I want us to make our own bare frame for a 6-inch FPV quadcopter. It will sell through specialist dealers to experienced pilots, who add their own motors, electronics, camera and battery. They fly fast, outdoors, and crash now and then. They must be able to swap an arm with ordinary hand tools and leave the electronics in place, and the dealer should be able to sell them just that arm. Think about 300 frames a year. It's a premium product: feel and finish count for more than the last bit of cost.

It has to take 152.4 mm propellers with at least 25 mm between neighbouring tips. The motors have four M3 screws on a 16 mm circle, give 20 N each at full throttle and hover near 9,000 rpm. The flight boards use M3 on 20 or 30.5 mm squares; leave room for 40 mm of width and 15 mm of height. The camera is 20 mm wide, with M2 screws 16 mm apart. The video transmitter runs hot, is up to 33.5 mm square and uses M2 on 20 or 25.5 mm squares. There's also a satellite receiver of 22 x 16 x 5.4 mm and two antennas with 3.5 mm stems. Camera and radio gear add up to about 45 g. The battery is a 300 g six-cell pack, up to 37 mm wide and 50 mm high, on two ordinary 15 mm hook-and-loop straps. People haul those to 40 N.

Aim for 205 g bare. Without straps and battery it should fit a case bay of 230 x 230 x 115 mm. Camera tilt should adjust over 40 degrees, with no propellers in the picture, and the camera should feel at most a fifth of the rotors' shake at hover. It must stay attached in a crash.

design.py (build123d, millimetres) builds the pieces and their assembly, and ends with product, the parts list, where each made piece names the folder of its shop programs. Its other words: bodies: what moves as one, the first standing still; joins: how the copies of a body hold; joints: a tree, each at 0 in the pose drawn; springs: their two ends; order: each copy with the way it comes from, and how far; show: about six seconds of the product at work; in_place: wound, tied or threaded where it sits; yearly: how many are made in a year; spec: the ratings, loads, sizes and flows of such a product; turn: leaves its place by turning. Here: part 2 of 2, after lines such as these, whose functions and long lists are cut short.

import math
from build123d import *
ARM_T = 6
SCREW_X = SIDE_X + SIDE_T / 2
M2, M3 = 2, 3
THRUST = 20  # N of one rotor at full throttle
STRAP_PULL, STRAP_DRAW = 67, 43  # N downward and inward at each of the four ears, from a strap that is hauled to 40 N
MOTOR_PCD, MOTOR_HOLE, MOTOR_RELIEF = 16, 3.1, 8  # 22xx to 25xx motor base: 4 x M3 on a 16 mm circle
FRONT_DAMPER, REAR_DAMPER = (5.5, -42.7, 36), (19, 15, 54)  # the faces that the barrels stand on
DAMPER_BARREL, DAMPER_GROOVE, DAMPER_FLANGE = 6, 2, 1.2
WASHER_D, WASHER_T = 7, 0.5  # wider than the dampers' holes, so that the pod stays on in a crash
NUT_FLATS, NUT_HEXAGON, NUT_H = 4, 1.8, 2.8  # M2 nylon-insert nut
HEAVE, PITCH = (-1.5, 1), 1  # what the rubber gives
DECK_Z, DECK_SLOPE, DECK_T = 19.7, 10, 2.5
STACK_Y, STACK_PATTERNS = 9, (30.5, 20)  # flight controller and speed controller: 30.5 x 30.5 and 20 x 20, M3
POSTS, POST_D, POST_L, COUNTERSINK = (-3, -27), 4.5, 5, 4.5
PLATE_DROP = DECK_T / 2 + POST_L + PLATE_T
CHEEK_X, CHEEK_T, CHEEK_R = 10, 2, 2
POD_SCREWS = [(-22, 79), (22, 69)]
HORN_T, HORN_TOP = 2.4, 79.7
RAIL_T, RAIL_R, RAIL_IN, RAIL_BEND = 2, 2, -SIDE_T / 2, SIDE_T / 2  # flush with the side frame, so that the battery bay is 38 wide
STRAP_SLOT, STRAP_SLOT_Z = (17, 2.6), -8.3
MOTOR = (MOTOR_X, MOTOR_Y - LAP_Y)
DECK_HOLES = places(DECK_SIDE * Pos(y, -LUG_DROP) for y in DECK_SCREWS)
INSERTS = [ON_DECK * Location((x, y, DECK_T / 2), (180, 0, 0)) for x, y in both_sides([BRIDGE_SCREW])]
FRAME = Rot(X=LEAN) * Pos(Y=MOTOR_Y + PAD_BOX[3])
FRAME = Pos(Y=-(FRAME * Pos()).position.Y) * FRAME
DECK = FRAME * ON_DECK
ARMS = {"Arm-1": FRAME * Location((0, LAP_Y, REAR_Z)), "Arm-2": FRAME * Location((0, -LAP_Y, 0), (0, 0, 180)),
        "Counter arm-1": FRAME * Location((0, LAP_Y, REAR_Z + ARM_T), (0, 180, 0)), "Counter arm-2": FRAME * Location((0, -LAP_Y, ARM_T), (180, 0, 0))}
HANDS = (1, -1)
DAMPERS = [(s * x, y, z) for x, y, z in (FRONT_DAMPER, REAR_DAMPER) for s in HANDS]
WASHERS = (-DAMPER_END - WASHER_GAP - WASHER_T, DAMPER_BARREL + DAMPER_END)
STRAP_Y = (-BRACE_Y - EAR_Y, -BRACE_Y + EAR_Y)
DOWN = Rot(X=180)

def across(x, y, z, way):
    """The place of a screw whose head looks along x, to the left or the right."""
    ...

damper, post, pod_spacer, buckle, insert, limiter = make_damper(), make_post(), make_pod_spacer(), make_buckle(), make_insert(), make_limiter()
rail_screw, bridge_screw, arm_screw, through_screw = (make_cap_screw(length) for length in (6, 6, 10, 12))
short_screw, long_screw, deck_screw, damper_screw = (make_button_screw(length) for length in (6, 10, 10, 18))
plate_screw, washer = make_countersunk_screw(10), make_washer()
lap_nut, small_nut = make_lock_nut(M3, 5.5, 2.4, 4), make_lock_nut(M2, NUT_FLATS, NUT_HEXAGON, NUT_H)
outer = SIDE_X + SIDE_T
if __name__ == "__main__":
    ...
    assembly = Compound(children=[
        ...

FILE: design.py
        *[across(s * outer, *at, s) * deck_screw for s in HANDS for at in DECK_HOLES],  # Deck screw
        *[DECK * Pos(0, y, -PLATE_DROP) * DOWN * plate_screw for y in POSTS],  # Plate screw
        *[FRAME * place * insert for place in INSERTS],  # Insert
        *[FRAME * place * Pos(Z=DECK_T) * bridge_screw for place in INSERTS],  # Bridge screw
        *[across(s * (CHEEK_X + CHEEK_T + HORN_T), *POD_SCREWS[1], s) * limiter for s in HANDS],  # Limiter
        *[FRAME * Pos(x, y, z + level) * washer for level in WASHERS for x, y, z in DAMPERS],  # Washer
        *[FRAME * Pos(x, y, z + WASHERS[0]) * DOWN * damper_screw for x, y, z in DAMPERS],  # Damper screw
        *[FRAME * Pos(x, y, z + WASHERS[1] + WASHER_T) * small_nut for x, y, z in DAMPERS],  # Small nut
    ])


def copies(piece, first, last):
    return [f"{piece}-{n}" for n in range(first, last + 1)]


def point(x, y, z):
    return list((FRAME * Pos(x, y, z)).position)


def put(names, way=None, travel=20):
    return {"put": names, "from": way, "travel": travel} if way else {"put": names}


def button_screw(length, finish):
    thread = {"male": True, "d": M2, "pitch": 0.4, "from": [0, 0, 0], "to": [0, 0, -length]}
    return {"bought": f"button head socket screw M2x{length}", "material": "alloy steel 42CrMo4", "finish": finish, "threads": [thread]}


LEFT, RIGHT = [1, 0, 0], [-1, 0, 0]
UP, BELOW = (list(Plane(FRAME).z_dir * s) for s in (1, -1))
DECK_UP, DECK_BELOW = (list(Plane(DECK).z_dir * s) for s in (1, -1))
RAILS = {"Strap rail-1": 1, "Right strap rail-1": -1}
POD_MIDDLE = (0, (FRONT_DAMPER[1] + REAR_DAMPER[1]) / 2, (FRONT_DAMPER[2] + REAR_DAMPER[2] + DAMPER_BARREL) / 2)

BLACK_ALLOY = {"material": "aluminium 7075-T6", "finish": "#2b2b2d anodised aluminium"}
BLACK_SHEET = {"material": "aluminium 5052-H32", "finish": "#232325 anodised aluminium"}
BLACK_BAR = {"material": "aluminium 6061-T6", "finish": "#232325 anodised aluminium"}
PRINTED = {"material": "ASA", "finish": "#1c1c1d plastic"}
GOLD_STEEL = {"material": "alloy steel 42CrMo4", "finish": "#d4aa48 gold"}
DARK_NICKEL = "#8a857c nickel"
STRAP = "hook-and-loop battery strap 15 x 300 with wire buckle"
WEBBING = {"material": "fabric", "finish": "#1e1e1f plastic", "grams": 4.2}

product = {
    "name": "6-inch FPV quadcopter frame",
    "yearly": 300,
    "pieces": {
        "Left side frame": {"folder": "left_side_frame", **BLACK_ALLOY},
        "Right side frame": {"folder": "right_side_frame", **BLACK_ALLOY},
        "Arm": {"folder": "arm", **BLACK_ALLOY},
        "Counter arm": {"folder": "counter_arm", **BLACK_ALLOY},
        "Deck": {"folder": "deck", **BLACK_ALLOY},
        "Battery plate": {"folder": "battery_plate", **BLACK_ALLOY},
        "Damper seat": {"folder": "damper_seat", **BLACK_SHEET},
        "Edge strip": {"folder": "edge_strip", "material": "PC", "finish": "#4a443e plastic"},
        "Battery pad": {"folder": "battery_pad", "material": "rubber", "finish": "black rubber"},
        "Post": {"folder": "post", **BLACK_BAR},
        "Frame spacer": {"folder": "frame_spacer", **BLACK_BAR},
        "Pod spacer": {"folder": "pod_spacer", **BLACK_BAR},
        "Nose bridge": {"folder": "nose_bridge", **PRINTED},
        "Top block": {"folder": "top_block", **PRINTED},
        "Left horn": {"folder": "left_horn", **PRINTED},
        "Right horn": {"folder": "right_horn", **PRINTED},
        "Damper": {"folder": "damper", "material": "silicone", "finish": "black rubber"},
        "Left cheek": {"folder": "left_cheek", **BLACK_SHEET},
        "Right cheek": {"folder": "right_cheek", **BLACK_SHEET},
        "Strap rail": {"folder": "strap_rail", **BLACK_SHEET},
        "Right strap rail": {"folder": "right_strap_rail", **BLACK_SHEET},
        "Front strap": {"bought": STRAP, **WEBBING},
        "Rear strap": {"bought": STRAP, **WEBBING},
        "Buckle": {"bought": STRAP, "material": "stainless steel 304", "finish": "stainless steel", "grams": 0.8},  # comes sewn into its strap
        "Sleeve": {"bought": "heat-shrink tube 12.7 mm, 2:1, cut 8.5 long", "material": "HDPE", "finish": "#26262a plastic", "grams": 0.1},
        "Bumper": {"bought": "self-adhesive rubber foot 8 x 5, 70 Shore A", "material": "rubber", "finish": "black rubber", "grams": 0.3},
        # Screws that go into tapped holes have a nylon locking patch; liquid threadlocker would craze the strips.
        "Arm screw": {"bought": "ISO4762 M3x10", **GOLD_STEEL},
        "Through screw": {"bought": "ISO4762 M3x12", **GOLD_STEEL},
        "Rail screw": {"bought": "ISO4762 M3x6", **GOLD_STEEL},
        "Lap nut": {"bought": "ISO10511 M3", "finish": "blackened steel"},
        "Bridge screw": {"bought": "ISO4762 M3x6", "finish": "blackened steel"},
        "Short screw": button_screw(6, DARK_NICKEL),
        "Long screw": button_screw(10, "blackened steel"),
        "Deck screw": button_screw(10, DARK_NICKEL),
        "Damper screw": button_screw(18, DARK_NICKEL),
        "Washer": {"bought": "wide washer 2.2 x 7 x 0.5", "material": "mild steel S235", "finish": "blackened steel", "grams": 0.14},
        "Plate screw": {"bought": "ISO10642 M2x10", "finish": "blackened steel"},
        "Small nut": {"bought": "nyloc nut M2 (DIN 985 pattern), 4 across flats, 2.8 high", "material": "mild steel S235", "finish": "blackened steel",
                      "threads": [{"male": False, "d": M2, "pitch": 0.4, "from": [0, 0, 0], "to": [0, 0, NUT_H]}]},
        "Insert": {"bought": "INSERT M3x4"},
        "Limiter": {"bought": "knurled heat-set compression limiter for M2, headed, 2.2 x 3.6 x 2.4", "material": "brass C360", "finish": "#232325 nickel", "grams": 0.17},
    },
    "bodies": {
        "frame": ["Left side frame-1", "Right side frame-1"],
        "pod": ["Left cheek-1", "Right cheek-1", "Top block-1", "Left horn-1", "Right horn-1", *copies("Pod spacer", 1, 2), *copies("Short screw", 9, 10),
                *copies("Long screw", 1, 2), *copies("Limiter", 1, 2), *copies("Damper screw", 1, 4), *copies("Washer", 1, 8), *copies("Small nut", 1, 4)],
    },
    "joins": [
        *[[f"Sleeve-{n}", arm, "crimp"] for n, arm in enumerate(ARMS, 1)],  # shrunk on with hot air
        ["Battery pad-1", "Battery plate-1", "glue"],
        ["Bumper-1", "Battery plate-1", "glue"],
        *[[insert, "Nose bridge-1", "press"] for insert in copies("Insert", 1, 2)],  # pressed in hot
        ["Limiter-1", "Left horn-1", "press"],
        ["Limiter-2", "Right horn-1", "press"],
        ["Buckle-1", "Front strap-1", "linked"],
        ["Buckle-2", "Rear strap-1", "linked"],
        *[[strap, rail, "tie"] for strap in ("Front strap-1", "Rear strap-1") for rail in RAILS],  # threaded through the ears and closed by hook-and-loop
        # The dampers' soft flanges are buttoned through the holes
        *[[damper, holder, "snap"] for damper, holder in zip(copies("Damper", 1, 4), ("Nose bridge-1", "Nose bridge-1", "Damper seat-1", "Damper seat-2"))],
        *[[damper, cheek, "snap"] for damper, cheek in zip(copies("Damper", 1, 4), ("Left cheek-1", "Right cheek-1") * 2)],
    ],
    "joints": [
        # The pod has no guide and no friction: it floats on the rubber in all directions, of which heave and pitch are given
        {"name": "suspension", "type": "turn-slide", "on": "frame", "moves": "pod", "at": point(*POD_MIDDLE), "axis": UP, "about": LEFT, "range": {"slide": list(HEAVE), "turn": [-PITCH, PITCH]}},
    ],
    "springs": [{"copy": f"Damper-{n}", "from": ["frame", point(x, y, z - DAMPER_GROOVE / 2)], "to": ["pod", point(x, y, z + DAMPER_BARREL + DAMPER_GROOVE / 2)]} for n, (x, y, z) in enumerate(DAMPERS, 1)],
    # It is sold without motors, boards, camera and battery, so it has neither drives nor cables.
    "spec": {
        "grams": 205,
        "mates": [*[[arm, f"PCD {MOTOR_PCD}"] for arm in ARMS], *[["Deck-1", f"holes {side}"] for side in STACK_PATTERNS]],
        "loads": [*[{"on": arm, "newtons": THRUST, "way": UP, "at": list((place * Pos(*MOTOR, ARM_T / 2)).position)} for arm, place in ARMS.items()],
                  {"on": "Battery plate-1", "newtons": 4 * STRAP_PULL, "way": DECK_UP, "at": list((DECK * Pos(0, sum(STRAP_Y) / 2, -PLATE_DROP)).position)},
                  *[{"on": rail, "newtons": round(math.hypot(STRAP_PULL, STRAP_DRAW)), "way": list((Vector(BELOW) * STRAP_PULL + Vector(RIGHT) * s * STRAP_DRAW).normalized()),
                     "at": point(s * (SCREW_X + RAIL_BEND + RAIL_R + RAIL_T / 2), y, STRAP_SLOT_Z - STRAP_SLOT[1] / 2)} for (rail, s), y in zip(RAILS.items(), STRAP_Y)]],
    },
    "order": [
        {"group": "bridge", "steps": [put(["Nose bridge-1"]), put(copies("Insert", 1, 2), DECK_BELOW)]},
        {"group": "left horn", "steps": [put(["Left horn-1"]), put(["Limiter-1"], LEFT)]},
        {"group": "right horn", "steps": [put(["Right horn-1"]), put(["Limiter-2"], RIGHT)]},
        # The pod is a module, with its dampers, bridge and seats: six screws free it, and it lifts out of the finished frame.
        {"group": "pod", "steps": [
            put(["Top block-1"]),
            put(copies("Pod spacer", 1, 2), LEFT, 25),
            put(["Left cheek-1"], LEFT, 25),
            put(["Right cheek-1"], RIGHT, 25),
            put(["@left horn"], LEFT, 25),
            put(["@right horn"], RIGHT, 25),
            put(["Short screw-9", "Long screw-1"], LEFT),
            put(["Short screw-10", "Long screw-2"], RIGHT),
            put(copies("Damper", 1, 4), BELOW),
            put(["@bridge"], BELOW),
            put(copies("Damper seat", 1, 2), BELOW),
            put(copies("Washer", 1, 4), BELOW),
            put(copies("Damper screw", 1, 4), BELOW),
            put(copies("Washer", 5, 8), UP, 5),
            put(copies("Small nut", 1, 4), UP, 5)]},  # run on until three threads stand out, which leaves the lower washers clear of the rubber
        {"group": "decks", "steps": [
            put(["Battery plate-1"]),
            put([*copies("Post", 1, 2), "Bumper-1"], DECK_UP),
            put(["Deck-1"], DECK_UP),
            put(copies("Plate screw", 1, 2), DECK_BELOW),
            put(["Battery pad-1"], DECK_BELOW)]},
        {"group": "left side", "steps": [put(["Left side frame-1"]), put(["Edge strip-1"], RIGHT), put(copies("Short screw", 1, 2), RIGHT)]},
        {"group": "right side", "steps": [put(["Right side frame-1"]), put(["Edge strip-2"], LEFT), put(copies("Short screw", 3, 4), LEFT)]},
        put(["@decks"]),
        put(["@left side"], LEFT, 30),
        put(copies("Deck screw", 1, 2), LEFT),
        put(["Frame spacer-1"], RIGHT, 50),
        put(["Long screw-3"], LEFT),
        put(["@right side"], RIGHT, 30),
        put([*copies("Deck screw", 3, 4), "Long screw-4"], RIGHT),
        *[{"group": f"arm {n}", "steps": [put([arm]), put([f"Sleeve-{n}"], list(-Plane(place).x_dir), 30)]} for n, (arm, place) in enumerate(ARMS.items(), 1)],
        put(["@arm 3"], UP),
        put(["@arm 1"], UP),
        put([*copies("Arm screw", 1, 4), "Through screw-1"], UP),
        put(["Lap nut-1"], BELOW, 8),
        put(["@arm 2"], BELOW),
        put(["@arm 4"], BELOW),
        put(list(RAILS), BELOW),
        put([*copies("Through screw", 2, 6), *copies("Rail screw", 1, 2)], BELOW),
        put(["Lap nut-2"], UP, 7),
        put(["@pod"], UP, 60),
        put(copies("Short screw", 5, 8), UP),
        put(copies("Bridge screw", 1, 2), DECK_BELOW, 35),
        {"put": ["Front strap-1", "Buckle-1"], "in_place": "threaded"},  # tail first; the buckle stays outside
        {"put": ["Rear strap-1", "Buckle-2"], "in_place": "threaded"},
    ],
    "show": [
        {"move": {"suspension.slide": HEAVE[0]}, "seconds": 0.8},
        {"move": {"suspension.slide": HEAVE[1]}, "seconds": 0.8},
        {"move": {"suspension.slide": 0, "suspension.turn": PITCH}, "seconds": 0.8},
        {"move": {"suspension.turn": -PITCH}, "seconds": 1},
        {"move": {"suspension.turn": 0, "suspension.slide": HEAVE[0]}, "seconds": 0.8},
        {"move": {"suspension.slide": HEAVE[1]}, "seconds": 0.8},
        {"move": {"suspension.slide": 0}, "seconds": 1},
    ],
}
